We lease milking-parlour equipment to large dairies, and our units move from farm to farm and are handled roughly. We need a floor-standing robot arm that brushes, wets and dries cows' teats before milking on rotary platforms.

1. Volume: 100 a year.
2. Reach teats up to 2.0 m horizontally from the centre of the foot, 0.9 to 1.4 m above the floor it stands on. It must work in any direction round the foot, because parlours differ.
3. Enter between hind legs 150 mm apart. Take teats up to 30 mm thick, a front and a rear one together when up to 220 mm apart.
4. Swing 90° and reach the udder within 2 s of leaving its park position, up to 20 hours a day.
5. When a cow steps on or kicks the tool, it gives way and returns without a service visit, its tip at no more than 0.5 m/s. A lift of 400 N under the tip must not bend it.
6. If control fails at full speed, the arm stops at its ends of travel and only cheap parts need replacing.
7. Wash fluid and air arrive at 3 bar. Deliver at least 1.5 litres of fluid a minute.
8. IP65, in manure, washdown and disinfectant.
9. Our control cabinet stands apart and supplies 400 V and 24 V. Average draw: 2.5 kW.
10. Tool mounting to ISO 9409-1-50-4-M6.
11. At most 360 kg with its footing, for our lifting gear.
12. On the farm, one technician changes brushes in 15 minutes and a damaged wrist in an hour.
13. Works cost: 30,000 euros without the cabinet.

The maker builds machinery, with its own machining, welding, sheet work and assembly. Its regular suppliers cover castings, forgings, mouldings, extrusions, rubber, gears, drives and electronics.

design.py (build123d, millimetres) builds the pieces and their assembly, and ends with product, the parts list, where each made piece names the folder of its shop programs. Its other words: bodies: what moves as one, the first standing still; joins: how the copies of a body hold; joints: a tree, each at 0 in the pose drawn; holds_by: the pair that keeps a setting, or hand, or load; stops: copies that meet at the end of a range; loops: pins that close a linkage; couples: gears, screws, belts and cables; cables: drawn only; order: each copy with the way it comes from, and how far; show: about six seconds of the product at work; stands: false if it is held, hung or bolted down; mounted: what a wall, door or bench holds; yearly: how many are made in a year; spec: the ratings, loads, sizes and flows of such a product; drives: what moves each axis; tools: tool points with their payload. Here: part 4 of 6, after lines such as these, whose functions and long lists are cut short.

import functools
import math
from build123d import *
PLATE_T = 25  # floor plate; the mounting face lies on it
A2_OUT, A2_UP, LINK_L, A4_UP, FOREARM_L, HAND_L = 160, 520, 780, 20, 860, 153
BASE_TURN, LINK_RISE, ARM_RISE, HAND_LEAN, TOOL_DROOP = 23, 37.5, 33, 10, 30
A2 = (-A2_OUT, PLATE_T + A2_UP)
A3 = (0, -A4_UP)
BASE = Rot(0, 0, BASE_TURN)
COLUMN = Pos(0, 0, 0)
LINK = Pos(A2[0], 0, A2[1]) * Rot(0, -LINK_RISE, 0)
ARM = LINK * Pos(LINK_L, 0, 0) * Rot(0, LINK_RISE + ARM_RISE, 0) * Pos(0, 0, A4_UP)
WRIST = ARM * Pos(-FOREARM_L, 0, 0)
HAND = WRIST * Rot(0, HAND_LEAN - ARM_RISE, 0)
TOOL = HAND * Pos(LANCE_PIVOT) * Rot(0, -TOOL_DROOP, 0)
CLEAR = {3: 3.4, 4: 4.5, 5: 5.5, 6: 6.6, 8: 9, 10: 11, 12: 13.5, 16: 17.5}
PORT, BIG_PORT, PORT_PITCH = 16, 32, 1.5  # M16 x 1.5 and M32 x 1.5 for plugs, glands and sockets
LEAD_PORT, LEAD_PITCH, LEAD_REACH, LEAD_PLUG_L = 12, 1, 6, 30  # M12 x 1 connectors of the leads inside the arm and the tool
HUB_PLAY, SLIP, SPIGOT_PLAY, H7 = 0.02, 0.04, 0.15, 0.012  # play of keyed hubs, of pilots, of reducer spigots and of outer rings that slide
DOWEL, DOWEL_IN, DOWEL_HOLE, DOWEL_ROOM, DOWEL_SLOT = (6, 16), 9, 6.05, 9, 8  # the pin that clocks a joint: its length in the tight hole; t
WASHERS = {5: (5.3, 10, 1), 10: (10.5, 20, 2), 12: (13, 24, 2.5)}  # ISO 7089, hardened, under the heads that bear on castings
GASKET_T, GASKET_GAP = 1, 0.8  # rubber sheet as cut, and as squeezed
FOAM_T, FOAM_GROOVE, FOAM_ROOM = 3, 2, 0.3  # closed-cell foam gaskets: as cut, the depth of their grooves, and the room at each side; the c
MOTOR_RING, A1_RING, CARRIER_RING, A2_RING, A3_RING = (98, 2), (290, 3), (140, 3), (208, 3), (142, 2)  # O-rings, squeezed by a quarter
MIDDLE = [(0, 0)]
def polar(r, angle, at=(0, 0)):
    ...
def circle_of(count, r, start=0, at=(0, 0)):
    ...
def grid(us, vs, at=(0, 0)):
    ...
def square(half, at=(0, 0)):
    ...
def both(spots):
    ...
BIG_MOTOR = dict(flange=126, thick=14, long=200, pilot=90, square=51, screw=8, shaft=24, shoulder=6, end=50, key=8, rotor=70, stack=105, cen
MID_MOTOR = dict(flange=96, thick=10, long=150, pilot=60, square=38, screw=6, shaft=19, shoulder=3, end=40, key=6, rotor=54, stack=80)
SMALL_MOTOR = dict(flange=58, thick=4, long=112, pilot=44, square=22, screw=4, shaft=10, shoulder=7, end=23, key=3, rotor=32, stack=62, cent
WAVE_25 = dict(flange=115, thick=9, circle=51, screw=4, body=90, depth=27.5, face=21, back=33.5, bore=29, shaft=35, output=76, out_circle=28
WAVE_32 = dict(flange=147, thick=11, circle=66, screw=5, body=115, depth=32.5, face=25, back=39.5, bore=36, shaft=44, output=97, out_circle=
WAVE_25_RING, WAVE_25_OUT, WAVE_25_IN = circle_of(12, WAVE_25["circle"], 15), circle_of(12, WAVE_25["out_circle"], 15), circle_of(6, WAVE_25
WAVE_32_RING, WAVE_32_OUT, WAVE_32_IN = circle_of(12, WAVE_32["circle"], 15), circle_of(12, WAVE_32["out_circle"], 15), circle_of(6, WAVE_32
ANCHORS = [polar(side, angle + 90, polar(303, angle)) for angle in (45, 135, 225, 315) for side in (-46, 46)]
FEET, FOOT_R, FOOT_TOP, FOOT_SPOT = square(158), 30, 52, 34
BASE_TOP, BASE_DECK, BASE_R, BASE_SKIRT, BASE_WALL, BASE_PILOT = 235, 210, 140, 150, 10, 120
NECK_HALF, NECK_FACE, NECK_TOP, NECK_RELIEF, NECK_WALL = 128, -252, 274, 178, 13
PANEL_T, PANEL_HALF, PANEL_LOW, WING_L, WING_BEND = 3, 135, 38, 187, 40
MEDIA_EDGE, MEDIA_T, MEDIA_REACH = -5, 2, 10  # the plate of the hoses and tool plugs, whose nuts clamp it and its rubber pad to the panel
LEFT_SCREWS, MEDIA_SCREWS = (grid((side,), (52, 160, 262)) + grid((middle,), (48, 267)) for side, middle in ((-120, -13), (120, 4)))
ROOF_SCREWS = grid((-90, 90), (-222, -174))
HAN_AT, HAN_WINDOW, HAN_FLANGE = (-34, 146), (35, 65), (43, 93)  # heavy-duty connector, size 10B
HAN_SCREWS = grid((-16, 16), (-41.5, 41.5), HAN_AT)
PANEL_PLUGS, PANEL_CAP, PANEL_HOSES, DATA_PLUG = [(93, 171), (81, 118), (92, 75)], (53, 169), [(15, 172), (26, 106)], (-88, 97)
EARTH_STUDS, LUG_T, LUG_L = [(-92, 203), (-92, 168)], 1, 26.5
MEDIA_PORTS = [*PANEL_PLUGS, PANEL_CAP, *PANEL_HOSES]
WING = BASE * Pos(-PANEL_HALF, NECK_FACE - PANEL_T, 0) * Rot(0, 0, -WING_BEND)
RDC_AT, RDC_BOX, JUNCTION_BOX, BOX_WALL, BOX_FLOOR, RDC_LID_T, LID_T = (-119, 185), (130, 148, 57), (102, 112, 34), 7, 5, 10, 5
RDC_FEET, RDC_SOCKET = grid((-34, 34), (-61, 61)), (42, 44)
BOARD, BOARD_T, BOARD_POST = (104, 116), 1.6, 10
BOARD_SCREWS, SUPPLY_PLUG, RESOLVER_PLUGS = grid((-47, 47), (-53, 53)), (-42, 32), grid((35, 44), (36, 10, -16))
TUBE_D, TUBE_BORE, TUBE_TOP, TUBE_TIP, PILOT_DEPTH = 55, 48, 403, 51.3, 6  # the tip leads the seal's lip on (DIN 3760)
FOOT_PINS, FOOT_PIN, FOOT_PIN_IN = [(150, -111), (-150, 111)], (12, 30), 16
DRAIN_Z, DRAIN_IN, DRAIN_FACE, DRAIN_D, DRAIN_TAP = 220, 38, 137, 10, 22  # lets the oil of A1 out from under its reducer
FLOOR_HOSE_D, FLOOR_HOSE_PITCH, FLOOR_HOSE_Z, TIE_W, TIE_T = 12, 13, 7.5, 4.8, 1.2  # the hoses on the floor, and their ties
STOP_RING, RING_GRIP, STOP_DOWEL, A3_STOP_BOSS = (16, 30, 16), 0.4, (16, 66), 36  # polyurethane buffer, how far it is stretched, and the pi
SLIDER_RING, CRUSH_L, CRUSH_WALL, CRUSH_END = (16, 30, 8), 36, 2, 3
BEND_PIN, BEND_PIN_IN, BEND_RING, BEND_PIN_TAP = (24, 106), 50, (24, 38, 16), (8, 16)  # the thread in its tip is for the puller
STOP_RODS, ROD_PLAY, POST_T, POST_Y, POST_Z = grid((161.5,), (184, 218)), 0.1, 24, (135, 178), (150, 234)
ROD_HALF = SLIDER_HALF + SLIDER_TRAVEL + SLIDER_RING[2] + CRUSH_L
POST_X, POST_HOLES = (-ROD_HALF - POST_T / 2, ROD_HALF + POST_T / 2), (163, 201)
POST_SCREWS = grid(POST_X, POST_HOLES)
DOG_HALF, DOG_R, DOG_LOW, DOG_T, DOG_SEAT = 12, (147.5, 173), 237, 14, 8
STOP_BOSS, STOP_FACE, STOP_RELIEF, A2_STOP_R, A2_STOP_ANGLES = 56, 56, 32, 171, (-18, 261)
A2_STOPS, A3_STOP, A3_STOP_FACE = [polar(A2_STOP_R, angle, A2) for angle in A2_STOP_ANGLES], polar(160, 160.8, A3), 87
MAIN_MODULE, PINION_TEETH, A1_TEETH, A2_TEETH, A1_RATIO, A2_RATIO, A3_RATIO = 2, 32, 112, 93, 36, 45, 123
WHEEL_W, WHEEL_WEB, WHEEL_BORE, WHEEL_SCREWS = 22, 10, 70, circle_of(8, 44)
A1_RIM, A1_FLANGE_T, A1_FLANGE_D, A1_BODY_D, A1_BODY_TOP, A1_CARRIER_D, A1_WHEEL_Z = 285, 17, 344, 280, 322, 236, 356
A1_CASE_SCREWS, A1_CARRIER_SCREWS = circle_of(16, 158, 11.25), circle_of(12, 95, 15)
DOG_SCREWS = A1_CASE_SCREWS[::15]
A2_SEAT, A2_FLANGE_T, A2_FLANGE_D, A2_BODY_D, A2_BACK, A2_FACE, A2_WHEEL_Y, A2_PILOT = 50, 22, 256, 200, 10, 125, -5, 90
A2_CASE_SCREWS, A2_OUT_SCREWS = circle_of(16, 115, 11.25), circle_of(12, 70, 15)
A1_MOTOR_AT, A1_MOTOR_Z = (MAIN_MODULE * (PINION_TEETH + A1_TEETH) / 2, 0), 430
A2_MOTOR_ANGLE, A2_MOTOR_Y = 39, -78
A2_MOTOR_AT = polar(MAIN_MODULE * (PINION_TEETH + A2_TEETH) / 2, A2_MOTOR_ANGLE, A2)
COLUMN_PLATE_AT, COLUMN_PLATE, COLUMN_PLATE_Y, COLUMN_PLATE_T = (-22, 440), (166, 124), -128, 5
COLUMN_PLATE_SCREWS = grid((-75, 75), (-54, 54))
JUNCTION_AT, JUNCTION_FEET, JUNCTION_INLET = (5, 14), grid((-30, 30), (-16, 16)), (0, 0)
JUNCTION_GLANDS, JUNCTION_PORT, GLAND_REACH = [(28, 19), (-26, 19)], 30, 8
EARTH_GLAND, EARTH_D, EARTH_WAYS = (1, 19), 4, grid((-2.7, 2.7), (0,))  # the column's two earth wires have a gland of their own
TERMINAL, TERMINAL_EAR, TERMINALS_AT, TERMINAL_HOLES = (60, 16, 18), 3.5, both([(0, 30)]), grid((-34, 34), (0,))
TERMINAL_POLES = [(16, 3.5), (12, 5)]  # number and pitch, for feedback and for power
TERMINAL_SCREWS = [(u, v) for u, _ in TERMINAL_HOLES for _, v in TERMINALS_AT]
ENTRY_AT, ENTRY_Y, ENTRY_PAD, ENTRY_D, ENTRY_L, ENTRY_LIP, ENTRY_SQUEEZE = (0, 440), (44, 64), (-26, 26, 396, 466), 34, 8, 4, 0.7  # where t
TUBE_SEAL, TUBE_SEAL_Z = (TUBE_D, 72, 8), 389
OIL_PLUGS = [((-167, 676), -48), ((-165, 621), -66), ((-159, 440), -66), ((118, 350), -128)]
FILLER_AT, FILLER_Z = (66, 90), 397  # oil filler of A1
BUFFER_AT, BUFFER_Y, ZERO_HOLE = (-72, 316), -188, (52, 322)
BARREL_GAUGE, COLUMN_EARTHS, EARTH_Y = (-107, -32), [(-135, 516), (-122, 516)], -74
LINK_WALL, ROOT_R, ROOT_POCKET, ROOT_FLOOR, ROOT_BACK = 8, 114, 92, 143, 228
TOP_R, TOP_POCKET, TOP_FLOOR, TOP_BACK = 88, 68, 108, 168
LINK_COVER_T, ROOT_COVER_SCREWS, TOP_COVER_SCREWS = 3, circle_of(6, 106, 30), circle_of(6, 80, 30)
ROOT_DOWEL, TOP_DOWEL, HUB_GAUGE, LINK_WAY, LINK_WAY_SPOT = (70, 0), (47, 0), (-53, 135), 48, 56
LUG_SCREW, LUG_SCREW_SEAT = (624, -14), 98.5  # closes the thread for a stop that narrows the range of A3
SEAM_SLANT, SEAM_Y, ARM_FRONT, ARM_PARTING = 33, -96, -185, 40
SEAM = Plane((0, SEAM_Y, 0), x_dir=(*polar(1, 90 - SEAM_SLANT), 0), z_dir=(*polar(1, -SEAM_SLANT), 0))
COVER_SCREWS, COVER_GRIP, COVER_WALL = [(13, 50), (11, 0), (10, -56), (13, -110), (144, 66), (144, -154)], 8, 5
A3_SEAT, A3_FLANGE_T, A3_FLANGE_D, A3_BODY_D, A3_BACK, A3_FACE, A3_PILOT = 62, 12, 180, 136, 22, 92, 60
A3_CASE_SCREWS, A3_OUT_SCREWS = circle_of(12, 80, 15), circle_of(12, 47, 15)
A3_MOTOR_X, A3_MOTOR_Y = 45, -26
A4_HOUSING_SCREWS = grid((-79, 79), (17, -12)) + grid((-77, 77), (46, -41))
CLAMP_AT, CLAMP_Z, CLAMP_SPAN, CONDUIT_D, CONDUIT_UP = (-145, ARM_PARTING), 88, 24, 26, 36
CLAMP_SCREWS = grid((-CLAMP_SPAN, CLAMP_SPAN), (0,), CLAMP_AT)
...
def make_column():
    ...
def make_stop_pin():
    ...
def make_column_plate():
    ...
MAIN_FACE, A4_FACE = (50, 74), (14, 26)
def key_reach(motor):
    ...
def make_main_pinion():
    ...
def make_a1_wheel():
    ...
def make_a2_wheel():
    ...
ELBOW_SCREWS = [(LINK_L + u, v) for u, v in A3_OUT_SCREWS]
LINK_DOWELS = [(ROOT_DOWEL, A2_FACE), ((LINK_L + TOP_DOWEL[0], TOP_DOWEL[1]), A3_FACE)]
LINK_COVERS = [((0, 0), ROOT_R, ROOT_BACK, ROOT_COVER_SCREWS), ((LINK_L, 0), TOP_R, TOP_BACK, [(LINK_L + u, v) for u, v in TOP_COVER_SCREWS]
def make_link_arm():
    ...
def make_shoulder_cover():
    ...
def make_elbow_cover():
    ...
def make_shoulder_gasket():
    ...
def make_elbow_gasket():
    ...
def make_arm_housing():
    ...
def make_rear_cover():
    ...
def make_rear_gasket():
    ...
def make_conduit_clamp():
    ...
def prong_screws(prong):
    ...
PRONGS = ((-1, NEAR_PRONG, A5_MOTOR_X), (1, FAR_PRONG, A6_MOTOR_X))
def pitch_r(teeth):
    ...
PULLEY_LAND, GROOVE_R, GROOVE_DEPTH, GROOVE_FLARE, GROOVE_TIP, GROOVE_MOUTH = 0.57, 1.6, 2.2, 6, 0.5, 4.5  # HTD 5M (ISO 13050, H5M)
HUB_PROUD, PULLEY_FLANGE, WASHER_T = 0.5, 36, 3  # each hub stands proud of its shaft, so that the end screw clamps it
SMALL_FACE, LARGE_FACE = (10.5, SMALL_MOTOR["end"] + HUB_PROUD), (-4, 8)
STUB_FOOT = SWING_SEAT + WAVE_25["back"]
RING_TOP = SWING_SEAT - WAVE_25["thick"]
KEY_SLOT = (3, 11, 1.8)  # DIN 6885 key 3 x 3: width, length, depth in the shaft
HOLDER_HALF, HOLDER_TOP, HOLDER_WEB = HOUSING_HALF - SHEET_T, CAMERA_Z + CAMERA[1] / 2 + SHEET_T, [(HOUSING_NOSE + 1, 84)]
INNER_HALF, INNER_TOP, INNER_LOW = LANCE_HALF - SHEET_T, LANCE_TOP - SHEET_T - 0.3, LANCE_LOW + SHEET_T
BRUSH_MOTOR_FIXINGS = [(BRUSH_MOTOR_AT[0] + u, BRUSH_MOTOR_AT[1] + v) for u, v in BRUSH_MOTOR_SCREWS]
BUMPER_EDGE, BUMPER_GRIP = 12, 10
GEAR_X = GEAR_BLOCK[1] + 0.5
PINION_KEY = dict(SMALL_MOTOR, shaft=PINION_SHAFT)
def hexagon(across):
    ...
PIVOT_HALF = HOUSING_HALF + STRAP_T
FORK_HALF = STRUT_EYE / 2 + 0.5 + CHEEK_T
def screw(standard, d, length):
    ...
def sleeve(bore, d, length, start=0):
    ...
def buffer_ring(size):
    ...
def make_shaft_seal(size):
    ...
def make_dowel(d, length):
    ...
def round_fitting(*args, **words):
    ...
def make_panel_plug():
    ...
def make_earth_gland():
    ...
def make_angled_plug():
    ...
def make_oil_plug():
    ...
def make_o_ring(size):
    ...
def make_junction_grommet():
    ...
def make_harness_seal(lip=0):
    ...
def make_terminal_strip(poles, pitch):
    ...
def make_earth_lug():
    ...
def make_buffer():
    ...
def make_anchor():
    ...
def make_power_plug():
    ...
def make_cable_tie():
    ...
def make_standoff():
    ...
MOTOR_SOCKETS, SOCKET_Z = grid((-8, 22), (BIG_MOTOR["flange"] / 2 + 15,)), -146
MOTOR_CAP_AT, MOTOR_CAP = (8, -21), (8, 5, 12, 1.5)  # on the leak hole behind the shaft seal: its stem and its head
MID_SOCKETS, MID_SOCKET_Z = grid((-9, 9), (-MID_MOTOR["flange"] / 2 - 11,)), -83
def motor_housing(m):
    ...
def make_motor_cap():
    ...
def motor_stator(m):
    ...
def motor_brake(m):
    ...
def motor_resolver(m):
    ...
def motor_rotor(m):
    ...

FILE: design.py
def wave_output(w):
    with BuildPart() as output:
        turned(steps([(w["output"], 2.3, w["face"])], [(w["shaft"] + 0.9, 2.3, w["face"] - 2), (w["shaft"] + 5, w["face"] - 2, w["face"])]))
        holes("z", circle_of(12, w["out_circle"], 15), w["out_screw"], w["face"] - 10, w["face"])
        if w is WAVE_32:
            holes("z", [A4_DOWEL], DOWEL_HOLE, w["face"] - DOWEL_ROOM, w["face"])
    return output.part


def wave_input(w):
    with BuildPart() as shaft:
        turned(steps([(w["input"], -w["back"], -w["depth"] - 0.4), (w["shaft"], -w["depth"] - 0.4, w["face"] - 3)], [(w["bore"], -w["back"], w["face"] - 3)]))
        holes("z", circle_of(6, w["in_circle"]), w["in_screw"], -w["back"], -w["depth"] - 0.6)
    return shaft.part


def make_a1_case():
    low = A1_RIM - A1_FLANGE_T
    with BuildPart() as case:
        turned(steps([(A1_BODY_D + 12, BASE_TOP + 8, low), (A1_FLANGE_D, low, A1_RIM), (A1_BODY_D - SPIGOT_PLAY, A1_RIM, A1_BODY_TOP)], [(A1_CARRIER_D + 0.8, BASE_TOP + 8, A1_BODY_TOP)], 1))
        holes("z", A1_CASE_SCREWS, CLEAR[10], low, A1_RIM)
        ring_groove(A1_RING, A1_RIM, 1)
    return case.part


def make_a1_carrier():
    with BuildPart() as carrier:
        turned(steps([(BASE_PILOT - SLIP, BASE_TOP - 4, BASE_TOP), (A1_CARRIER_D, BASE_TOP, A1_BODY_TOP)], [(92, BASE_TOP - 4, BASE_TOP + 13.3), (82, BASE_TOP + 13.3, A1_BODY_TOP)], 1))
        holes("z", A1_CARRIER_SCREWS, 12, BASE_TOP, BASE_TOP + 26)
        ring_groove(CARRIER_RING, BASE_TOP, -1)
    return carrier.part


def wheel_shaft(runs, bore=None):
    """A reducer's input: its flange's face on z = 0, with the wheel's pilot above."""
    with BuildPart() as shaft:
        turned(steps([*runs, (104, runs[-1][2], 0), (WHEEL_BORE - SLIP, 0, 8)], bore and [(bore, runs[0][1], 8)]))
        holes("z", WHEEL_SCREWS, 6, -13, 0)
    return shaft.part


def make_a1_input():
    foot, top = BASE_TOP + 13 - A1_WHEEL_Z, A1_BODY_TOP + 0.3 - A1_WHEEL_Z
    return wheel_shaft([(91, foot - 8, foot), (81.6, foot, top), (91, top, -14)], TUBE_D + 3)


def make_a2_case():
    top = A2_SEAT + A2_FLANGE_T
    with BuildPart() as case:
        turned(steps([(A2_BODY_D - SPIGOT_PLAY, A2_BACK, A2_SEAT), (A2_FLANGE_D, A2_SEAT, top), (208, top, A2_FACE - 8)], [(40.8, A2_BACK, A2_BACK + 11), (184.8, A2_BACK + 11, A2_FACE - 8)], 1))
        holes("z", A2_CASE_SCREWS, CLEAR[10], A2_SEAT, top)
        ring_groove(A2_RING, A2_SEAT, -1)
    return case.part


def dowel_slot(spot, face):
    """It points at the spigot, so that the pin sets the angle alone."""
    prism("z", rectangle(*centred((DOWEL_SLOT, DOWEL_HOLE), spot), 2.5), face - DOWEL_ROOM, face, Mode.SUBTRACT)


def make_a2_output():
    with BuildPart() as output:
        turned(steps([(184, A2_BACK + 11.4, A2_FACE), (A2_PILOT - SLIP, A2_FACE, A2_FACE + 5)], edge=1))
        holes("z", MIDDLE, 40.8, A2_BACK, 72)
        holes("z", A2_OUT_SCREWS, 12, A2_FACE - 26, A2_FACE)
        dowel_slot(ROOT_DOWEL, A2_FACE)
    return output.part


HEAD_SCREWS = [(y, z - A3[1]) for y, z in DISTRIBUTOR_SCREWS]


def make_a3_case():
    top, half, at = A3_SEAT + A3_FLANGE_T, MID_MOTOR["flange"] / 2, (A3_MOTOR_Y, 0)
    with BuildPart() as case:
        turned(steps([(A3_BODY_D - SPIGOT_PLAY, A3_BACK, A3_SEAT), (A3_FLANGE_D, A3_SEAT, top), (140, top, A3_FACE - 6)], edge=1), "y")
        holes("y", MIDDLE, 124.8, A3_BACK + A3_WALL, A3_FACE)
        turned([(0, -62), (42, -62, 10), (42, A3_BACK), (0, A3_BACK)], "y")  # right-angle head
        bosses("x", [at], 70, 0, A3_MOTOR_X - 10)
        prism("x", rectangle(*centred((2 * half, 2 * half), at), 10), A3_MOTOR_X - 10, A3_MOTOR_X)
        holes("x", [at], MID_MOTOR["pilot"], A3_MOTOR_X - 3, A3_MOTOR_X)
        holes("x", [at], 34.8, 1.6, A3_MOTOR_X)
        holes("y", MIDDLE, ENTRY_D, -7, A3_BACK + A3_WALL)
        prism("y", rectangle(DISTRIBUTOR_X[1], 0, HEAD_SCREWS[0][1] - 5, HEAD_SCREWS[1][1] + 5), -62, -50)  # foot for the distributor
        holes("x", HEAD_SCREWS, 4, DISTRIBUTOR_X[1], DISTRIBUTOR_X[1] + 10)
        prism("y", rectangle(-50, 0, -ENTRY_D / 2 - 4, ENTRY_D / 2 + 4), -48, A3_BACK - 1, Mode.SUBTRACT)  # outlet of the harness
        ring_groove(A3_RING, A3_SEAT, -1, "y")
        holes("x", square(MID_MOTOR["square"], at), 6, A3_MOTOR_X - 12, A3_MOTOR_X)
        holes("y", A3_CASE_SCREWS, CLEAR[8], A3_SEAT, top)
    return case.part


def make_a3_output():
    foot = A3_BACK + A3_WALL + 0.4
    with BuildPart() as output:
        turned(steps([(124, foot, A3_FACE - 5), (138, A3_FACE - 5, A3_FACE), (A3_PILOT - SLIP, A3_FACE, A3_FACE + 5)], [(A3_BORE, foot, A3_FACE + 5)], 1))
        holes("z", A3_OUT_SCREWS, 10, A3_FACE - 24, A3_FACE)
        dowel_slot(TOP_DOWEL, A3_FACE)
    return output.part


def make_a3_input():
    with BuildPart() as coupling:
        turned(steps([(34, MID_MOTOR["shoulder"], A3_MOTOR_X - 2)]))
        holes("z", MIDDLE, MID_MOTOR["shaft"], 0, MID_MOTOR["end"] + 2)
        keyway(MID_MOTOR["key"], key_reach(MID_MOTOR), 0, MID_MOTOR["end"] + 2)
    return coupling.part


def belt_run(first, second, span):
    """Slope and length of a belt's straight run."""
    slope = math.asin((pitch_r(first) - pitch_r(second)) / span)
    return slope, span * math.cos(slope)


def belt_phases(first, second, span):
    """The angles at which a groove of each pulley takes a tooth of the belt."""
    slope, run = belt_run(first, second, span)
    return 90 - math.degrees(slope) + 180 / first, 90 - math.degrees(slope + (BELT_PITCH / 2 - run) % BELT_PITCH / pitch_r(second))


def make_belt(first, second, span, teeth):
    (slope, run), r1, r2 = belt_run(first, second, span), pitch_r(first), pitch_r(second)
    wrap = r2 * (math.pi - 2 * slope)

    def point(s, h):
        if s < run:
            return (r1 + h) * math.sin(slope) + s * math.cos(slope), (r1 + h) * math.cos(slope) - s * math.sin(slope)
        if s < run + wrap:
            return polar(r2 + h, 90 - math.degrees(slope + (s - run) / r2), (span, 0))
        if s < 2 * run + wrap:
            x, y = point(2 * run + wrap - s, h)
            return x, -y
        return polar(r1 + h, math.degrees(slope - (s - 2 * run - wrap) / r1) - 90)

    half = [(0.6, -2.5), (1.3, -1.7), (1.7, -PULLEY_LAND)]
    inside = [point((k + 0.5) * BELT_PITCH + u, h) for k in range(teeth) for u, h in [(-u, h) for u, h in half[::-1]] + half]
    a, b = point(0, 1.2), point(run, 1.2)
    back = Wire([Edge.make_line(a, b), Edge.make_three_point_arc(b, (span + r2 + 1.2, 0), (b[0], -b[1])), Edge.make_line((b[0], -b[1]), (a[0], -a[1])), Edge.make_three_point_arc((a[0], -a[1]), (-r1 - 1.2, 0), a)])
    with BuildPart() as belt:
        prism("z", Face(back, [Wire.make_polygon(inside)]), -BELT_W / 2, BELT_W / 2)
    return belt.part


def make_mitre_gear():
    r, slant, toe = MITRE_MODULE * MITRE_TEETH / 2, math.sqrt(0.5), 0.7
    flank = [(-2.3, 1.5), (-1, 1.38), (0, 1.1), (0.8, 0.78), (1.5, 0.46)]
    tooth = lambda k, size: Rot(0, 0, 360 * k / MITRE_TEETH) * outline(flank + [(h, -t) for h, t in flank[::-1]], lift=lambda h, t: (size * (r + h * slant), size * t, size * (r - h * slant)))
    root = (r - 1.9 * slant, r + 1.9 * slant)
    with BuildPart() as gear:
        turned([(5, MITRE_FRONT), (9.5, MITRE_FRONT), (root[0] * (toe - 0.01), root[1] * (toe - 0.01)), (root[0] + 0.2, root[1] + 0.2), (14, 22), (11, 22), (11, MITRE_BACK), (5, MITRE_BACK)])
        add([Solid.make_loft([tooth(k, size).outer_wire() for size in (toe, 1)], ruled=True) for k in range(MITRE_TEETH)])
        keyway(KEY_SLOT[0], key_reach(SMALL_MOTOR), MITRE_FRONT, MITRE_BACK)
    return gear.part


def make_key():
    with BuildPart() as key:
        with BuildSketch(Plane.YZ.offset(5 - KEY_SLOT[2])):
            SlotOverall(KEY_SLOT[1] - 1, KEY_SLOT[0], rotation=90)
        extrude(amount=KEY_SLOT[0])
    return key.part


def make_brush_roller():
    """Tufts in rings, on a helix; the second roller is turned end for end, so that its rings run between those of the first."""
    length, pitch, width = WINDOW[1] - WINDOW[0] - 1, 14.2, 6.6
    start, step = (length - (BRUSH_RINGS - 0.5) * pitch - width) / 2, 360 / BRUSH_TUFTS
    ring = outline([polar(r, step * (k + part)) for k in range(BRUSH_TUFTS) for r, part in ((BRUSH_CORE / 2 + 1, -0.5), (BRUSH_D / 2, -0.36), (BRUSH_D / 2, 0.36))])
    with BuildPart() as roller:
        bosses("z", MIDDLE, BRUSH_CORE, -length / 2, length / 2)
        add([Solid.extrude(Pos(0, 0, start + k * pitch - length / 2) * Rot(0, 0, 7 * k) * ring, (0, 0, width)) for k in range(BRUSH_RINGS)])
        prism("z", hexagon(BRUSH_HEX + 0.2), -length / 2, length / 2, Mode.SUBTRACT)
    return roller.part


def make_brush_motor():
    with BuildPart() as motor:
        turned(steps([(BRUSH_MOTOR_D - 1, -BRUSH_MOTOR_L, -40), (BRUSH_MOTOR_D, -40, 0), (BRUSH_MOTOR_PILOT, 0, 2)]))
        holes("z", MIDDLE, PINION_SHAFT + 0.1, -20, 2)
        holes("z", BRUSH_MOTOR_SCREWS, 4, -7, 0)
    return motor.part


def make_brush_motor_shaft():
    with BuildPart() as shaft:
        end = MOTOR_BLOCK[1] - GEAR_X - 0.5
        turned(steps([(PINION_SHAFT, -19.9, end)]))
        keyway(PINION_KEY["key"], key_reach(PINION_KEY) - 0.2, end - BRUSH_GEAR_W + 1, end - 1, Mode.ADD)
    return shaft.part


def make_camera():
    with BuildPart() as camera:
        prism("x", rectangle(*centred(CAMERA[:2], (0, CAMERA_Z)), 3), CAMERA_BACK - CAMERA[2], CAMERA_BACK)
        holes("x", grid((-20, 0, 20), (CAMERA_Z,)), 13, CAMERA_BACK - CAMERA[2], CAMERA_BACK - CAMERA[2] + 1.5)
        bosses("x", [(0, CAMERA_Z)], 16, CAMERA_BACK, CAMERA_BACK + CAMERA_SOCKET)
        holes("x", [(0, CAMERA_Z)], LEAD_PORT, CAMERA_BACK + CAMERA_SOCKET - LEAD_REACH - 1, CAMERA_BACK + CAMERA_SOCKET)
        holes("z", CAMERA_FIXINGS, 4, HOLDER_TOP - SHEET_T - 8, HOLDER_TOP - SHEET_T)
    return camera.part


def strut_eye(at):
    bosses("y", [at], STRUT_D, -STRUT_EYE / 2, STRUT_EYE / 2)
    holes("y", [at], STRUT_PIN_D + 0.1, -STRUT_EYE, STRUT_EYE)


def make_strut_tube():
    with BuildPart() as tube:
        turned(steps([(STRUT_D, *STRUT_TUBE), (9, STRUT_TUBE[1], STRUT_HEAD[0] - 6)], edge=1), "x", (0, STRUT_HEAD[1]))
        holes("x", [(0, STRUT_HEAD[1])], STRUT_ROD + 0.1, STRUT_TUBE[0], STRUT_TUBE[1] - 8)
        strut_eye(STRUT_HEAD)
    return tube.part


def make_strut_rod():
    """Screwed into its eye, it is shorter than the pins are apart and goes in without load; it is then screwed out, and locked."""
    with BuildPart() as rod:
        bosses("x", [(0, STRUT_FOOT[1])], STRUT_ROD, STRUT_FOOT[0] + 6, STRUT_TUBE[0] + 50)
        bosses("x", [(0, STRUT_FOOT[1])], STRUT_EYE - 0.4, STRUT_FOOT[0] + 6, STRUT_FOOT[0] + 28)
        prism("x", Pos(0, STRUT_FOOT[1]) * hexagon(13), STRUT_FOOT[0] + 28, STRUT_FOOT[0] + 32)
        strut_eye(STRUT_FOOT)
    return rod.part


NUTS = {4: (7, 3.2, 5), 5: (8, 4.7, 6.2), 6: (10, 5.2, 7)}  # ISO 10511: across flats, hexagon, height


def make_lock_nut(d):
    across, body, high = NUTS[d]
    r = across / 2
    with BuildPart() as nut:
        prism("z", hexagon(across), 0, body)
        turned([(0, 0), (r, 0), (1.2 * r, 0.16 * r), (1.2 * r, body - 0.16 * r), (r, body), (0, body)], mode=Mode.INTERSECT)
        turned([(0, body), (0.94 * r, body), (0.94 * r, high - 0.7), (0.8 * r, high), (0, high)])
        holes("z", MIDDLE, d, 0, high)
    return nut.part


def make_panel_nut():
    with BuildPart() as nut:
        prism("z", hexagon(20), 0, 4)
        holes("z", MIDDLE, PORT, 0, 4)
    return nut.part


# ---- Places of the drives, turned so that their teeth mesh
def spin(angle):
    return Rot(0, 0, angle)


def mate(phase, a, b):
    """The angle of the brush gear at b that meshes with the one at a."""
    return 2 * math.degrees(math.atan2(b[1] - a[1], b[0] - a[0])) + 180 - phase + 180 / BRUSH_TEETH


A1_MOTOR, A1_WHEEL = on("-z", A1_MOTOR_Z, A1_MOTOR_AT), on("+z", A1_WHEEL_Z) * spin(180 / A1_TEETH)
A2_MOTOR, A2_WHEEL = on("+y", A2_MOTOR_Y, A2_MOTOR_AT) * spin(-90), on("-y", A2_WHEEL_Y, A2) * spin(A2_MOTOR_ANGLE + 180 / A2_TEETH)
A2_ROTOR = A2_MOTOR * spin(270 - A2_MOTOR_ANGLE)
A3_MOTOR = ARM * on("-x", A3_MOTOR_X, (A3_MOTOR_Y, A3[1]))
A4_MOTOR, A4_UNIT = ARM * on("-x", ARM_FRONT, A4_MOTOR_AT), ARM * on("-x", A4_SEAT)
A4_GEAR = ARM * on("+x", A4_SEAT + WAVE_32["back"]) * spin(180 / A4_TEETH)
A5_BELT, A6_BELT = (LARGE_PULLEY, SMALL_PULLEY, A5_MOTOR_X), (SMALL_PULLEY, SMALL_PULLEY, A6_MOTOR_X)
A5_PHASES, A6_PHASES = belt_phases(*A5_BELT), belt_phases(*A6_BELT)
A5_SEAT = SWING_FACE - WAVE_25["face"]
A5_MOTOR, A5_UNIT = WRIST * on("-y", -TRAY_FLOOR, (A5_MOTOR_X, 0)), WRIST * on("+y", A5_SEAT)
A5_ROTOR, A5_PULLEY = A5_MOTOR * spin(A5_PHASES[1]), WRIST * on("-y", A5_SEAT - WAVE_25["back"]) * spin(A5_PHASES[0])
A6_MOTOR, A6_UNIT = WRIST * on("+y", TRAY_FLOOR, (A6_MOTOR_X, 0)), HAND * on("-z", SWING_SEAT)
A6_ROTOR, CROSS = A6_MOTOR * spin(A6_PHASES[1]), WRIST * on("+y") * spin(A6_PHASES[0])
MITRE_PHASE = (90 + HAND_LEAN - ARM_RISE - A6_PHASES[0]) % (360 / MITRE_TEETH) + 180 / MITRE_TEETH
STUB = HAND * spin(-MITRE_PHASE)
RDC, JUNCTION = WING * on("-y", -GASKET_GAP, RDC_AT), on("-y", COLUMN_PLATE_Y, COLUMN_PLATE_AT) * Pos(*JUNCTION_AT, COLUMN_PLATE_T + GASKET_GAP)
PANEL_Y, MEDIA_Y, COVER_Y = NECK_FACE - PANEL_T, NECK_FACE - PANEL_T - GASKET_GAP - MEDIA_T, PRONG_OUT + GASKET_GAP
SHOULDER_Y = ROOT_BACK + LINK_COVER_T
COLUMN_LUGS = [on("-y", EARTH_Y, spot) * spin(-90) for spot in COLUMN_EARTHS]
INNER_LUG, OUTER_LUG = BASE * on("+y", NECK_FACE, EARTH_STUDS[0]), BASE * on("-y", PANEL_Y, EARTH_STUDS[1]) * spin(-90)
SMALL_PULLEYS, MITRES = [A5_ROTOR, A6_ROTOR, CROSS * Pos(0, 0, TRAY_FLOOR)], [CROSS, STUB * on("-z")]

PULLEY_ENDS, HUB_ENDS = [p * Pos(0, 0, SMALL_FACE[1]) for p in SMALL_PULLEYS], [A4_MOTOR * Pos(0, 0, A4_FACE[1]), *(p * on("-z", MITRE_FRONT) for p in MITRES)]
IDLER_PHASE = mate(0, BRUSH_MOTOR_AT, IDLER_AT)
ROLLER_PLACES = [TOOL * on("+x", 0, at) * spin(phase) for at, phase in zip(ROLLERS, (mate(0, BRUSH_MOTOR_AT, ROLLERS[0]), mate(IDLER_PHASE, IDLER_AT, ROLLERS[1])))]
BRUSH_MOTOR = TOOL * on("-x", MOTOR_BLOCK[1], BRUSH_MOTOR_AT)


def floor_loop(out, z):
    """The slack loop on the floor, so far outside the innermost line."""
    return ("floor", (112 + out, -385 - out / 2, z + 30), (35 + out / 2, -400 - out, z + 4), (-40, -406 - out, z), (-124 - out / 2, -372 - out, z + 22), (-206 - out / 2, -296 - out, z + 22), (-292, -250 - out, z))


def tie_places():
    """Square to the two hoses, in the bow of their loop."""
    spots = [Vector(p) for p in floor_loop(FLOOR_HOSE_PITCH / 2, FLOOR_HOSE_Z)[1:]]
    ways = [(b - a).normalized() for a, b in zip(spots, spots[1:])]
    return [Location(Plane(spot, x_dir=(a + b).cross(Vector(0, 0, 1)), z_dir=a + b)) for spot, a, b in zip(spots[1:4], ways, ways[1:])]


def places(frame, way, level, spots):
    return [frame * on(way, level, spot) for spot in spots]


def flanks(level, spots):
    return places(TOOL, "-y", -level, spots) + places(TOOL, "+y", level, spots)


def ring_place(face, size):
    return face * Pos(0, 0, -size[1] / 4)


def on_washers(d, seats):
    return [seat * Pos(0, 0, WASHERS[d][2]) for seat in seats]


def end_screw(body, end):
    return BUTTON, 4, 10, body, [end * Pos(0, 0, WASHER_T)]


def motor_screws(motor, m):
    return places(motor, "-z", -m["thick"], square(m["square"]))


# ---- Screws: standard, thread, length, body, places
CAP, BUTTON = "ISO4762", "ISO7380"
WASHER_SEATS = {
    "Shoulder": (12, places(LINK, "+y", ROOT_FLOOR, A2_OUT_SCREWS)),
    "Elbow": (10, places(LINK, "+y", TOP_FLOOR, ELBOW_SCREWS)),
    "Forearm": (5, places(WRIST, "-x", FOREARM_END - FOREARM_WEB, WAVE_32_OUT)),
    "Wrist": (5, places(WRIST, "+x", JOINT_X + JOINT_FLANGE, JOINT_SCREWS)),
}
SCREWS = {
    "Foot bolt": ("ISO4017", 16, 50, "base", places(BASE, "+z", FOOT_TOP, FEET)),
    "A1 carrier screw": (CAP, 12, 45, "base", places(BASE, "-z", BASE_DECK, A1_CARRIER_SCREWS)),
    "Panel screw": (BUTTON, 6, 12, "base", places(BASE, "-y", PANEL_Y, LEFT_SCREWS)),
    "Media plate screw": (BUTTON, 6, 16, "base", places(BASE, "-y", MEDIA_Y, MEDIA_SCREWS)),
    "Stop rod screw": (CAP, 10, 40, "base", places(BASE, "-x", -ROD_HALF - POST_T, STOP_RODS) + places(BASE, "+x", ROD_HALF + POST_T, STOP_RODS)),
    "Stop post screw": (CAP, 12, 60, "base", places(BASE, "+y", POST_Y[1], POST_SCREWS)),
    "Roof screw": (CAP, 6, 12, "base", places(BASE, "+z", NECK_TOP + PANEL_T, ROOF_SCREWS)),
    "Earth screw": (CAP, 6, 12, "base", [BASE * on("-y", PANEL_Y, EARTH_STUDS[0]), OUTER_LUG * Pos(0, 0, LUG_T)]),
    "Power plug screw": (CAP, 4, 16, "base", places(BASE, "-y", PANEL_Y - 4, HAN_SCREWS)),
    "Converter box screw": (CAP, 5, 16, "base", places(RDC, "+z", BOX_FLOOR, RDC_FEET)),
    "Board screw": (CAP, 3, 6, "base", places(RDC, "+z", BOX_FLOOR + BOARD_POST + BOARD_T, BOARD_SCREWS)),
    "Converter lid screw": (CAP, 4, 20, "base", places(RDC, "+z", RDC_BOX[2] + RDC_LID_T, lid_screws(RDC_BOX))),
    "A1 case screw": (CAP, 10, 40, "column", places(COLUMN, "-z", A1_RIM - A1_FLANGE_T, A1_CASE_SCREWS[1:-1])),
    "Stop dog screw": (CAP, 10, 50, "column", places(COLUMN, "-z", A1_RIM - A1_FLANGE_T - DOG_SEAT, DOG_SCREWS)),
    "Column earth screw": (CAP, 6, 8, "column", [lug * Pos(0, 0, LUG_T) for lug in COLUMN_LUGS]),
    "A1 wheel screw": (CAP, 6, 20, "A1 input", places(A1_WHEEL, "+z", WHEEL_WEB, WHEEL_SCREWS)),
    "A1 motor screw": (CAP, 8, 30, "column", motor_screws(A1_MOTOR, BIG_MOTOR)),
    "A2 motor screw": (CAP, 8, 30, "column", motor_screws(A2_MOTOR, BIG_MOTOR)),
    "A1 pinion screw": (BUTTON, 8, 40, "A1 rotor", places(A1_MOTOR, "+z", MAIN_FACE[1] + 3, MIDDLE)),
    "A2 pinion screw": (BUTTON, 8, 40, "A2 rotor", places(A2_MOTOR, "+z", MAIN_FACE[1] + 3, MIDDLE)),
    "A2 wheel screw": (CAP, 6, 20, "A2 input", places(A2_WHEEL, "+z", WHEEL_WEB, WHEEL_SCREWS)),
    "A2 case screw": (CAP, 10, 45, "column", places(on("+y", 0, A2), "+z", A2_SEAT + A2_FLANGE_T, A2_CASE_SCREWS)),
    "Column plate screw": (BUTTON, 5, 16, "column", places(on("-y", COLUMN_PLATE_Y, COLUMN_PLATE_AT), "+z", COLUMN_PLATE_T, COLUMN_PLATE_SCREWS)),
    "Junction box screw": (CAP, 5, 12, "column", places(JUNCTION, "+z", BOX_FLOOR, JUNCTION_FEET)),
    "Terminal screw": (CAP, 3, 8, "column", places(JUNCTION, "+z", BOX_FLOOR + TERMINAL_EAR, TERMINAL_SCREWS)),
    "Junction lid screw": (CAP, 4, 16, "column", places(JUNCTION, "+z", JUNCTION_BOX[2] + LID_T, lid_screws(JUNCTION_BOX))),
    "Shoulder screw": (CAP, 12, 45, "link", on_washers(*WASHER_SEATS["Shoulder"])),
    "Elbow screw": (CAP, 10, 40, "link", on_washers(*WASHER_SEATS["Elbow"])),
    "Link cover screw": (BUTTON, 5, 12, "link", [p for _, _, back, spots in LINK_COVERS for p in places(LINK, "+y", back + LINK_COVER_T, spots)]),
    "Lug screw": (CAP, 6, 8, "link", places(LINK, "-y", LUG_SCREW_SEAT, [LUG_SCREW])),
    "A3 case screw": (CAP, 8, 30, "arm", places(ARM * on("+y", 0, A3), "+z", A3_SEAT + A3_FLANGE_T, A3_CASE_SCREWS)),
    "A3 motor screw": (CAP, 6, 20, "arm", motor_screws(A3_MOTOR, MID_MOTOR)),
    "Distributor screw": (CAP, 4, 12, "arm", places(ARM, "-x", DISTRIBUTOR_X[1] - DISTRIBUTOR_FOOT, DISTRIBUTOR_SCREWS)),
    "Rear cover screw": (CAP, 5, 16, "arm", places(ARM * Location(SEAM), "+z", COVER_GRIP, COVER_SCREWS)),
    "Clamp screw": (CAP, 5, 16, "arm", places(ARM, "+z", CLAMP_Z + 8, CLAMP_SCREWS)),
    "Load hole screw": (CAP, 6, 8, "arm", places(ARM, "+z", LOAD_SEAT, [LOAD_HOLE])),
    "A4 housing screw": (CAP, 6, 25, "arm", places(ARM, "-x", A4_SCREW_SEAT, A4_HOUSING_SCREWS)),
    "A4 motor screw": (CAP, 4, 12, "arm", motor_screws(A4_MOTOR, SMALL_MOTOR)),
    "A4 case screw": (CAP, 5, 20, "arm", places(A4_UNIT, "+z", WAVE_32["thick"], WAVE_32_RING)),
    "A4 wheel screw": (CAP, 4, 16, "A4 input", places(A4_GEAR, "+z", A4_GEAR_W, WAVE_32_IN)),
    "Forearm screw": (CAP, 5, 20, "forearm", on_washers(*WASHER_SEATS["Forearm"])),
    "Wrist screw": (CAP, 5, 25, "forearm", on_washers(*WASHER_SEATS["Wrist"])),
    "A5 motor screw": (CAP, 4, 10, "forearm", motor_screws(A5_MOTOR, SMALL_MOTOR)),
    "A6 motor screw": (CAP, 4, 10, "forearm", motor_screws(A6_MOTOR, SMALL_MOTOR)),
    "Motor plate screw": (CAP, 5, 16, "forearm", [p for motor in (A5_MOTOR, A6_MOTOR) for p in places(motor, "+z", MOTOR_PLATE_T, MOTOR_PLATE_SCREWS)]),
    "Plug plate screw": (BUTTON, 4, 8, "forearm", places(WRIST, "+x", PLUG_PLATE_X + PLUG_PLATE_T, PLUG_PLATE_SCREWS)),
    "A5 case screw": (CAP, 4, 16, "forearm", places(A5_UNIT, "-z", 0, WAVE_25_RING)),
    "Bearing cap screw": (CAP, 4, 16, "forearm", places(WRIST, "+y", BOSS_SEAT + WAVE_25["thick"], WAVE_25_RING)),
    "Wrist cover screw": (CAP, 4, 16, "forearm", [p for side, prong, _ in PRONGS for p in places(WRIST, "+y" if side > 0 else "-y", side * (COVER_Y + COVER_SEAT), prong_screws(prong))]),
    "Test port screw": (BUTTON, 5, 8, "forearm", [p for side, _, _ in PRONGS for p in places(WRIST, "+y" if side > 0 else "-y", side * (COVER_Y + 12), COVER_PLUGS)]),
    "A5 pulley screw": (CAP, 3, 14, "A5 input", places(A5_PULLEY, "+z", 9.5, WAVE_25_IN)),
    "A4 pinion screw": end_screw("A4 rotor", HUB_ENDS[0]),
    "A5 rotor screw": end_screw("A5 rotor", PULLEY_ENDS[0]),
    "A6 rotor screw": end_screw("A6 rotor", PULLEY_ENDS[1]),
    "Cross pulley screw": end_screw("cross shaft", PULLEY_ENDS[2]),
    "Cross gear screw": end_screw("cross shaft", HUB_ENDS[1]),
    "Stub gear screw": end_screw("A6 input", HUB_ENDS[2]),
    "Swing body screw": (CAP, 4, 16, "swing", places(HAND, "+y", SWING_FACE + SWING_WALL, WAVE_25_OUT)),
    "Trunnion screw": (CAP, 4, 10, "swing", places(HAND, "+y", SWING_CHEEK + 3, TRUNNION_SCREWS)),
    "A6 case screw": (CAP, 4, 20, "swing", places(HAND, "-z", RING_TOP - 3, WAVE_25_RING)),
    "Input stub screw": (CAP, 3, 10, "A6 input", places(STUB, "+z", STUB_FOOT + 5, WAVE_25_IN)),
    "Flange screw": (CAP, 4, 12, "tool", places(HAND, "-z", 8 - HAND_L, FLANGE_FIXINGS)),
    "Adapter screw": (CAP, 6, 25, "tool", places(HAND, "-z", DISC_Z, FLANGE_SCREWS)),
    "Camera screw": (BUTTON, 4, 8, "tool", places(TOOL, "+z", HOLDER_TOP, CAMERA_FIXINGS)),
    "Holder screw": (BUTTON, 5, 12, "tool", flanks(HOUSING_HALF, CAMERA_SCREWS)),
    "Pivot screw": (BUTTON, 5, 12, "tool", flanks(PIVOT_HALF + 2, MIDDLE)),
    "Cheek pin screw": (BUTTON, 5, 8, "tool", flanks(FORK_HALF, [STRUT_HEAD])),
    "Hose tee screw": (BUTTON, 4, 8, "lance", places(TOOL, "-z", LANCE_LOW, TEE_SCREWS)),
    "Gear block screw": (BUTTON, 5, 12, "lance", flanks(LANCE_HALF, GEAR_SCREWS[:1])),
    "Gear block foot screw": (BUTTON, 5, 20, "lance", flanks(LANCE_HALF, GEAR_SCREWS[1:])),
    "Lance screw": (BUTTON, 5, 12, "lance", flanks(LANCE_HALF, NOSE_SCREWS + MOTOR_SCREWS)),
    "Pivot block screw": (BUTTON, PIVOT_THREAD, 12, "lance", flanks(LANCE_HALF, PIVOT_SCREWS)),
    "Rail screw": (BUTTON, 4, 8, "lance", places(TOOL, "-z", LANCE_LOW, both(RAIL_SCREWS))),
    "Strut pin screw": (BUTTON, 5, 12, "lance", flanks(LANCE_HALF, [STRUT_FOOT])),
    "Under plate screw": (BUTTON, 5, 12, "lance", places(TOOL, "-z", LANCE_LOW, FLOOR_SCREWS)),
    "Bumper screw": (CAP, 5, 20, "lance", places(TOOL, "-x", LANCE_NOSE - BUMPER_GRIP, BUMPER_SCREWS)),
    "Brush motor screw": (CAP, 4, 12, "lance", places(TOOL, "-x", MOTOR_BLOCK[0] + 5, BRUSH_MOTOR_FIXINGS)),
}


def screws(name):
    standard, d, length, _, spots = SCREWS[name]
    return [spot * screw(standard, d, length) for spot in spots]


def copies(spots, piece):
    return [spot * piece for spot in spots]


def washers(name):
    d, seats = WASHER_SEATS[name]
    return copies(seats, sleeve(*WASHERS[d]))


BIG_MOTORS, SMALL_MOTORS = [A1_MOTOR, A2_MOTOR], [A4_MOTOR, A5_MOTOR, A6_MOTOR]
MOTOR_PLUGS = [p for motor in BIG_MOTORS for p in places(motor, "+z", SOCKET_Z, MOTOR_SOCKETS)]
JUNCTION_PORTS = places(JUNCTION, "+x", JUNCTION_BOX[0] / 2, JUNCTION_GLANDS) + places(JUNCTION, "-x", -JUNCTION_BOX[0] / 2, JUNCTION_GLANDS)
RDC_PORTS = [RDC * on("+x", RDC_BOX[0] / 2, RDC_SOCKET) * spin(-90), RDC * on("-x", -RDC_BOX[0] / 2, RDC_SOCKET) * spin(-90)]
CROSS_BEARINGS = places(CROSS, "+z", CROSS_SHOULDER, MIDDLE) + places(CROSS, "+z", TRUNNION_END - B6001[2], MIDDLE)
ROLLER_BEARINGS = places(TOOL, "+x", WINDOW[0] - B688[2], ROLLERS) + places(TOOL, "+x", WINDOW[1], ROLLERS)
SPACER_L, SENSOR_FACE = INNER_HALF - STRUT_EYE / 2 - 0.3, HOUSING_NOSE - SENSOR_GAP
OIL_PORTS = [*(on("-y", level, spot) for spot, level in OIL_PLUGS), on("+z", FILLER_Z, FILLER_AT), BASE * on("+x", DRAIN_FACE, (0, DRAIN_Z)), ARM * on("+z", A4_FILLER_Z, A4_FILLER), ARM * on("-z", A4_DRAIN_Z, A4_DRAIN)]
JOINT_DOWELS = [*(LINK * on("-y", face + DOWEL_IN, spot) for spot, face in LINK_DOWELS), *places(ARM, "-x", ARM_FRONT + DOWEL_IN, A4_DOWELS),
                WRIST * on("+x", FOREARM_END - DOWEL_IN, A4_DOWEL), WRIST * on("+x", JOINT_X - DOWEL_IN, JOINT_DOWEL)]
PIN_TIPS, DOWEL_TIP = places(COLUMN, "-y", STOP_FACE - BEND_PIN_IN + BEND_PIN[1], A2_STOPS), ARM * on("-y", A3_STOP_FACE + STOP_RING[2], A3_STOP)
ROD_ENDS = [BASE * on("+x", -ROD_HALF, STOP_RODS[1]), BASE * on("-x", ROD_HALF, STOP_RODS[1])]
EARTH_PORT = JUNCTION * on("-x", -JUNCTION_BOX[0] / 2, EARTH_GLAND)
ELBOW, GLAND = on("+z", ELBOW_Z, ELBOW_AT), on("+z", DISC_Z + DISC_T, TOOL_GLAND) * spin(GLAND_TURN)
CONDUIT_SEALS = [ARM * ELBOW * Pos(0, 0, -ELBOW_REACH) * spin(180 - SERVICE_YAW), HAND * GLAND * Pos(0, 0, -DISC_T) * spin(-90)]
LEAD_PLUGS = {name: [A3_MOTOR * on("+z", MID_SOCKET_Z, socket), *places(ARM, "+y", DISTRIBUTOR_Y[1], DISTRIBUTOR_SOCKETS[name]), *places(WRIST, "+x", PLUG_PLATE_X + PLUG_PLATE_T, WRIST_SOCKETS[name])]
              for name, socket in zip(MOTOR_LEADS, MID_SOCKETS)}
SPLITTER_PLUGS = places(TOOL, "-x", COUPLING_X - SPLITTER[2], SPLITTER_SOCKETS)
COUPLING_NUTS = [TOOL * on("+x", COUPLING_X + COUPLING_T, SPLITTER_AT), *places(TOOL, "-x", COUPLING_X, UNIONS.values())]
HARNESS_SEALS = [on("+y", ENTRY_Y[1], ENTRY_AT) * spin(180), LINK * on("+y", SHOULDER_Y) * spin(180 - BUNDLE_LAY)]

if __name__ == "__main__":
    assembly = Compound(children=[
        BASE * make_floor_plate(),  # Floor plate-1
        *copies(places(BASE, "+z", PLATE_T, ANCHORS), make_anchor()),  # Floor anchor
        *copies(places(BASE, "-z", PLATE_T + FOOT_PIN_IN - 2, FOOT_PINS), make_dowel(*FOOT_PIN)),  # Foot pin
        BASE * make_base(),  # Base-1
        *copies(tie_places(), make_cable_tie()),  # Cable tie
        *copies(places(BASE, "+x", 0, STOP_RODS), make_stop_rod()),  # Stop rod
        *copies([BASE * Pos(x, 0, 0) for x in POST_X], make_stop_post()),  # Stop post
        BASE * make_stop_slider(),  # Stop slider-1
        COLUMN * make_stop_dog(),  # Stop dog-1
        *copies(ROD_ENDS, make_crush_sleeve()),  # Crush sleeve
        *copies([end * Pos(0, 0, CRUSH_L) for end in ROD_ENDS], buffer_ring(SLIDER_RING)),  # Slider ring
        DOWEL_TIP * make_stop_dowel(),  # Stop dowel-1
        DOWEL_TIP * buffer_ring(STOP_RING),  # Stop ring-1
        *copies(PIN_TIPS, make_bending_pin()),  # Bending pin
        *copies(PIN_TIPS, buffer_ring(BEND_RING)),  # Shoulder stop ring
        BASE * make_cable_tube(),  # A1 cable tube-1
        BASE * make_interface_panel(),  # Interface panel-1
        BASE * on("-y", NECK_FACE + FOAM_GROOVE) * make_panel_gasket(),  # Panel gasket-1
        BASE * on("-y", PANEL_Y) * make_media_pad(),  # Media pad-1
        BASE * on("-y", PANEL_Y - GASKET_GAP) * make_media_plate(),  # Media plate-1
        BASE * Pos(0, 0, NECK_TOP) * make_roof_plate(),  # Roof plate-1
        BASE * on("-y", PANEL_Y, HAN_AT) * make_power_plug(),  # Power plug-1
        BASE * on("-y", MEDIA_Y, PANEL_PLUGS[0]) * make_panel_plug(),  # Supply plug-1
        BASE * on("-y", MEDIA_Y, PANEL_PLUGS[1]) * make_panel_plug(),  # Signal plug-1
        BASE * on("-y", MEDIA_Y, PANEL_PLUGS[2]) * make_panel_plug(),  # Ethernet plug-1
        BASE * on("-y", MEDIA_Y, PANEL_CAP) * round_fitting([(28, 22)], reach=MEDIA_REACH),  # Capped socket-1
        BASE * on("-y", PANEL_Y, DATA_PLUG) * round_fitting([(24, 16), (21, 14), (24, 16), (14, 10)]),  # Resolver plug-1
        *copies(places(BASE, "-y", MEDIA_Y, PANEL_HOSES), round_fitting([(18, 14), (16, 4)], 12, reach=MEDIA_REACH)),  # Hose fitting
        *copies(places(BASE, "+y", NECK_FACE, [*MEDIA_PORTS, DATA_PLUG]) + COUPLING_NUTS, make_panel_nut()),  # Panel nut
        *copies(places(BASE, "+y", NECK_FACE, HAN_SCREWS), make_lock_nut(4)),  # Power plug nut
        *copies([INNER_LUG, OUTER_LUG, *COLUMN_LUGS], make_earth_lug()),  # Earth lug

        *copies([INNER_LUG * Pos(0, 0, LUG_T), BASE * on("+y", NECK_FACE, EARTH_STUDS[1])], make_lock_nut(6)),  # Earth nut
        *copies(places(RDC, "-z", -GASKET_GAP - PANEL_T, RDC_FEET), make_lock_nut(5)),  # Converter box nut
        RDC * Pos(0, 0, -GASKET_GAP) * make_converter_pad(),  # Converter pad-1
        RDC * make_converter_box(),  # Converter box-1
        RDC * Pos(0, 0, RDC_BOX[2] - FOAM_GROOVE) * make_converter_gasket(),  # Converter gasket-1
        RDC * Pos(0, 0, RDC_BOX[2]) * make_converter_lid(),  # Converter lid-1
        *copies(places(RDC, "+z", BOX_FLOOR, BOARD_SCREWS), make_standoff()),  # Board standoff
        RDC * Pos(0, 0, BOX_FLOOR + BOARD_POST) * make_converter_board(),  # Resolver converter board-1
        *copies(RDC_PORTS, make_angled_plug()),  # Angled plug
        BASE * make_a1_carrier(),  # A1 reducer carrier-1
        COLUMN * make_a1_case(),  # A1 reducer case-1
        ring_place(on("-z", BASE_TOP), CARRIER_RING) * make_o_ring(CARRIER_RING),  # Carrier O-ring-1
        ring_place(on("+z", A1_RIM), A1_RING) * make_o_ring(A1_RING),  # A1 O-ring-1
        A1_WHEEL * make_a1_input(),  # A1 reducer input-1
        A1_WHEEL * make_a1_wheel(),  # A1 wheel-1
        COLUMN * make_column(),  # Column-1
        on("-z", TUBE_SEAL_Z + TUBE_SEAL[2]) * make_shaft_seal(TUBE_SEAL),  # Cable tube seal-1
        *copies(OIL_PORTS, make_oil_plug()),  # Oil plug
        *copies(HARNESS_SEALS, make_harness_seal(ENTRY_LIP)),  # Cable entry seal
        on("-y", BUFFER_Y, BUFFER_AT) * make_buffer(),  # A1 buffer-1
        ZERO_PIN * make_stop_pin(),  # Stop pin-1
        on("-y", COLUMN_PLATE_Y, COLUMN_PLATE_AT) * make_column_plate(),  # Column plate-1
        JUNCTION * make_junction_box(),  # Junction box-1
        JUNCTION * Pos(0, 0, -GASKET_GAP) * make_junction_pad(),  # Junction pad-1
        JUNCTION * on("+z", -COLUMN_PLATE_T - GASKET_GAP, JUNCTION_INLET) * make_junction_grommet(),  # Junction grommet-1
        JUNCTION * on("+z", BOX_FLOOR, TERMINALS_AT[0]) * make_terminal_strip(*TERMINAL_POLES[0]),  # Signal strip-1
        JUNCTION * on("+z", BOX_FLOOR, TERMINALS_AT[1]) * make_terminal_strip(*TERMINAL_POLES[1]),  # Terminal strip-1
        JUNCTION * Pos(0, 0, JUNCTION_BOX[2] - FOAM_GROOVE) * make_junction_gasket(),  # Junction gasket-1
        JUNCTION * Pos(0, 0, JUNCTION_BOX[2]) * make_junction_lid(),  # Junction lid-1
        *copies(JUNCTION_PORTS, round_fitting([(19, 14)], 12, reach=GLAND_REACH)),  # Cable gland
        EARTH_PORT * make_earth_gland(),  # Earth gland-1
        *copies(BIG_MOTORS, motor_housing(BIG_MOTOR)),  # Main motor housing
        *copies(BIG_MOTORS, motor_stator(BIG_MOTOR)),  # Main motor stator
        *copies(BIG_MOTORS, motor_brake(BIG_MOTOR)),  # Main motor brake
        *copies(BIG_MOTORS, motor_resolver(BIG_MOTOR)),  # Main motor resolver
        *copies([A1_MOTOR, A2_ROTOR], motor_rotor(BIG_MOTOR)),  # Main motor rotor
        *copies([ring_place(p, MOTOR_RING) for p in BIG_MOTORS], make_o_ring(MOTOR_RING)),  # Motor O-ring
        *copies([motor * on("+y", BIG_MOTOR["flange"] / 2, MOTOR_CAP_AT) for motor in BIG_MOTORS], make_motor_cap()),  # Motor cap
        *copies([A1_MOTOR, A2_ROTOR], make_main_pinion()),  # Main pinion
        *copies(BIG_MOTORS, sleeve(8.4, 36, 3, MAIN_FACE[1])),  # Pinion washer
        *copies(MOTOR_PLUGS, round_fitting([(22, 22), (20, 18), (14, 8)], across=20)),  # Motor plug
        on("+y", 0, A2) * make_a2_case(),  # A2 reducer case-1
        ring_place(on("-y", A2_SEAT, A2), A2_RING) * make_o_ring(A2_RING),  # A2 O-ring-1
        LINK * on("+y") * make_a2_output(),  # A2 reducer output-1
        A2_WHEEL * wheel_shaft([(40, -75, -14)]),  # A2 reducer input-1
        A2_WHEEL * make_a2_wheel(),  # A2 wheel-1
        LINK * make_link_arm(),  # Link arm-1
        LINK * on("+y", ROOT_BACK - FOAM_GROOVE) * make_shoulder_gasket(),  # Shoulder gasket-1
        LINK * on("+y", ROOT_BACK) * make_shoulder_cover(),  # Shoulder cover-1
        LINK * on("+y", TOP_BACK - FOAM_GROOVE, (LINK_L, 0)) * make_elbow_gasket(),  # Elbow gasket-1
        LINK * on("+y", TOP_BACK, (LINK_L, 0)) * make_elbow_cover(),  # Elbow cover-1
        *copies(JOINT_DOWELS, make_dowel(*DOWEL)),  # Joint dowel
        LINK * on("+y", 0, (LINK_L, 0)) * make_a3_output(),  # A3 reducer output-1
        ARM * Pos(0, 0, A3[1]) * make_a3_case(),  # A3 reducer case-1
        A3_MOTOR * make_a3_input(),  # A3 reducer input-1
        A3_MOTOR * motor_housing(MID_MOTOR),  # Elbow motor housing-1
        A3_MOTOR * motor_stator(MID_MOTOR),  # Elbow motor stator-1
        A3_MOTOR * motor_brake(MID_MOTOR),  # Elbow motor brake-1
        A3_MOTOR * motor_resolver(MID_MOTOR),  # Elbow motor resolver-1
        A3_MOTOR * motor_rotor(MID_MOTOR),  # Elbow motor rotor-1
        ARM * make_arm_housing(),  # Arm housing-1
        ARM * make_rear_cover(),  # Rear cover-1
        ARM * Location(SEAM) * make_rear_gasket(),  # Rear gasket-1
        ring_place(ARM * on("-y", A3_SEAT, A3), A3_RING) * make_o_ring(A3_RING),  # A3 O-ring-1
        ARM * on("-y", A3_BACK, A3) * make_harness_seal(),  # Elbow grommet-1
        ARM * on("+y", VENT_Y, VENT_AT) * round_fitting([(19, 6)]),  # Relief plug-1
        ARM * on("+z", CLAMP_Z, CLAMP_AT) * make_conduit_clamp(),  # Conduit clamp-1
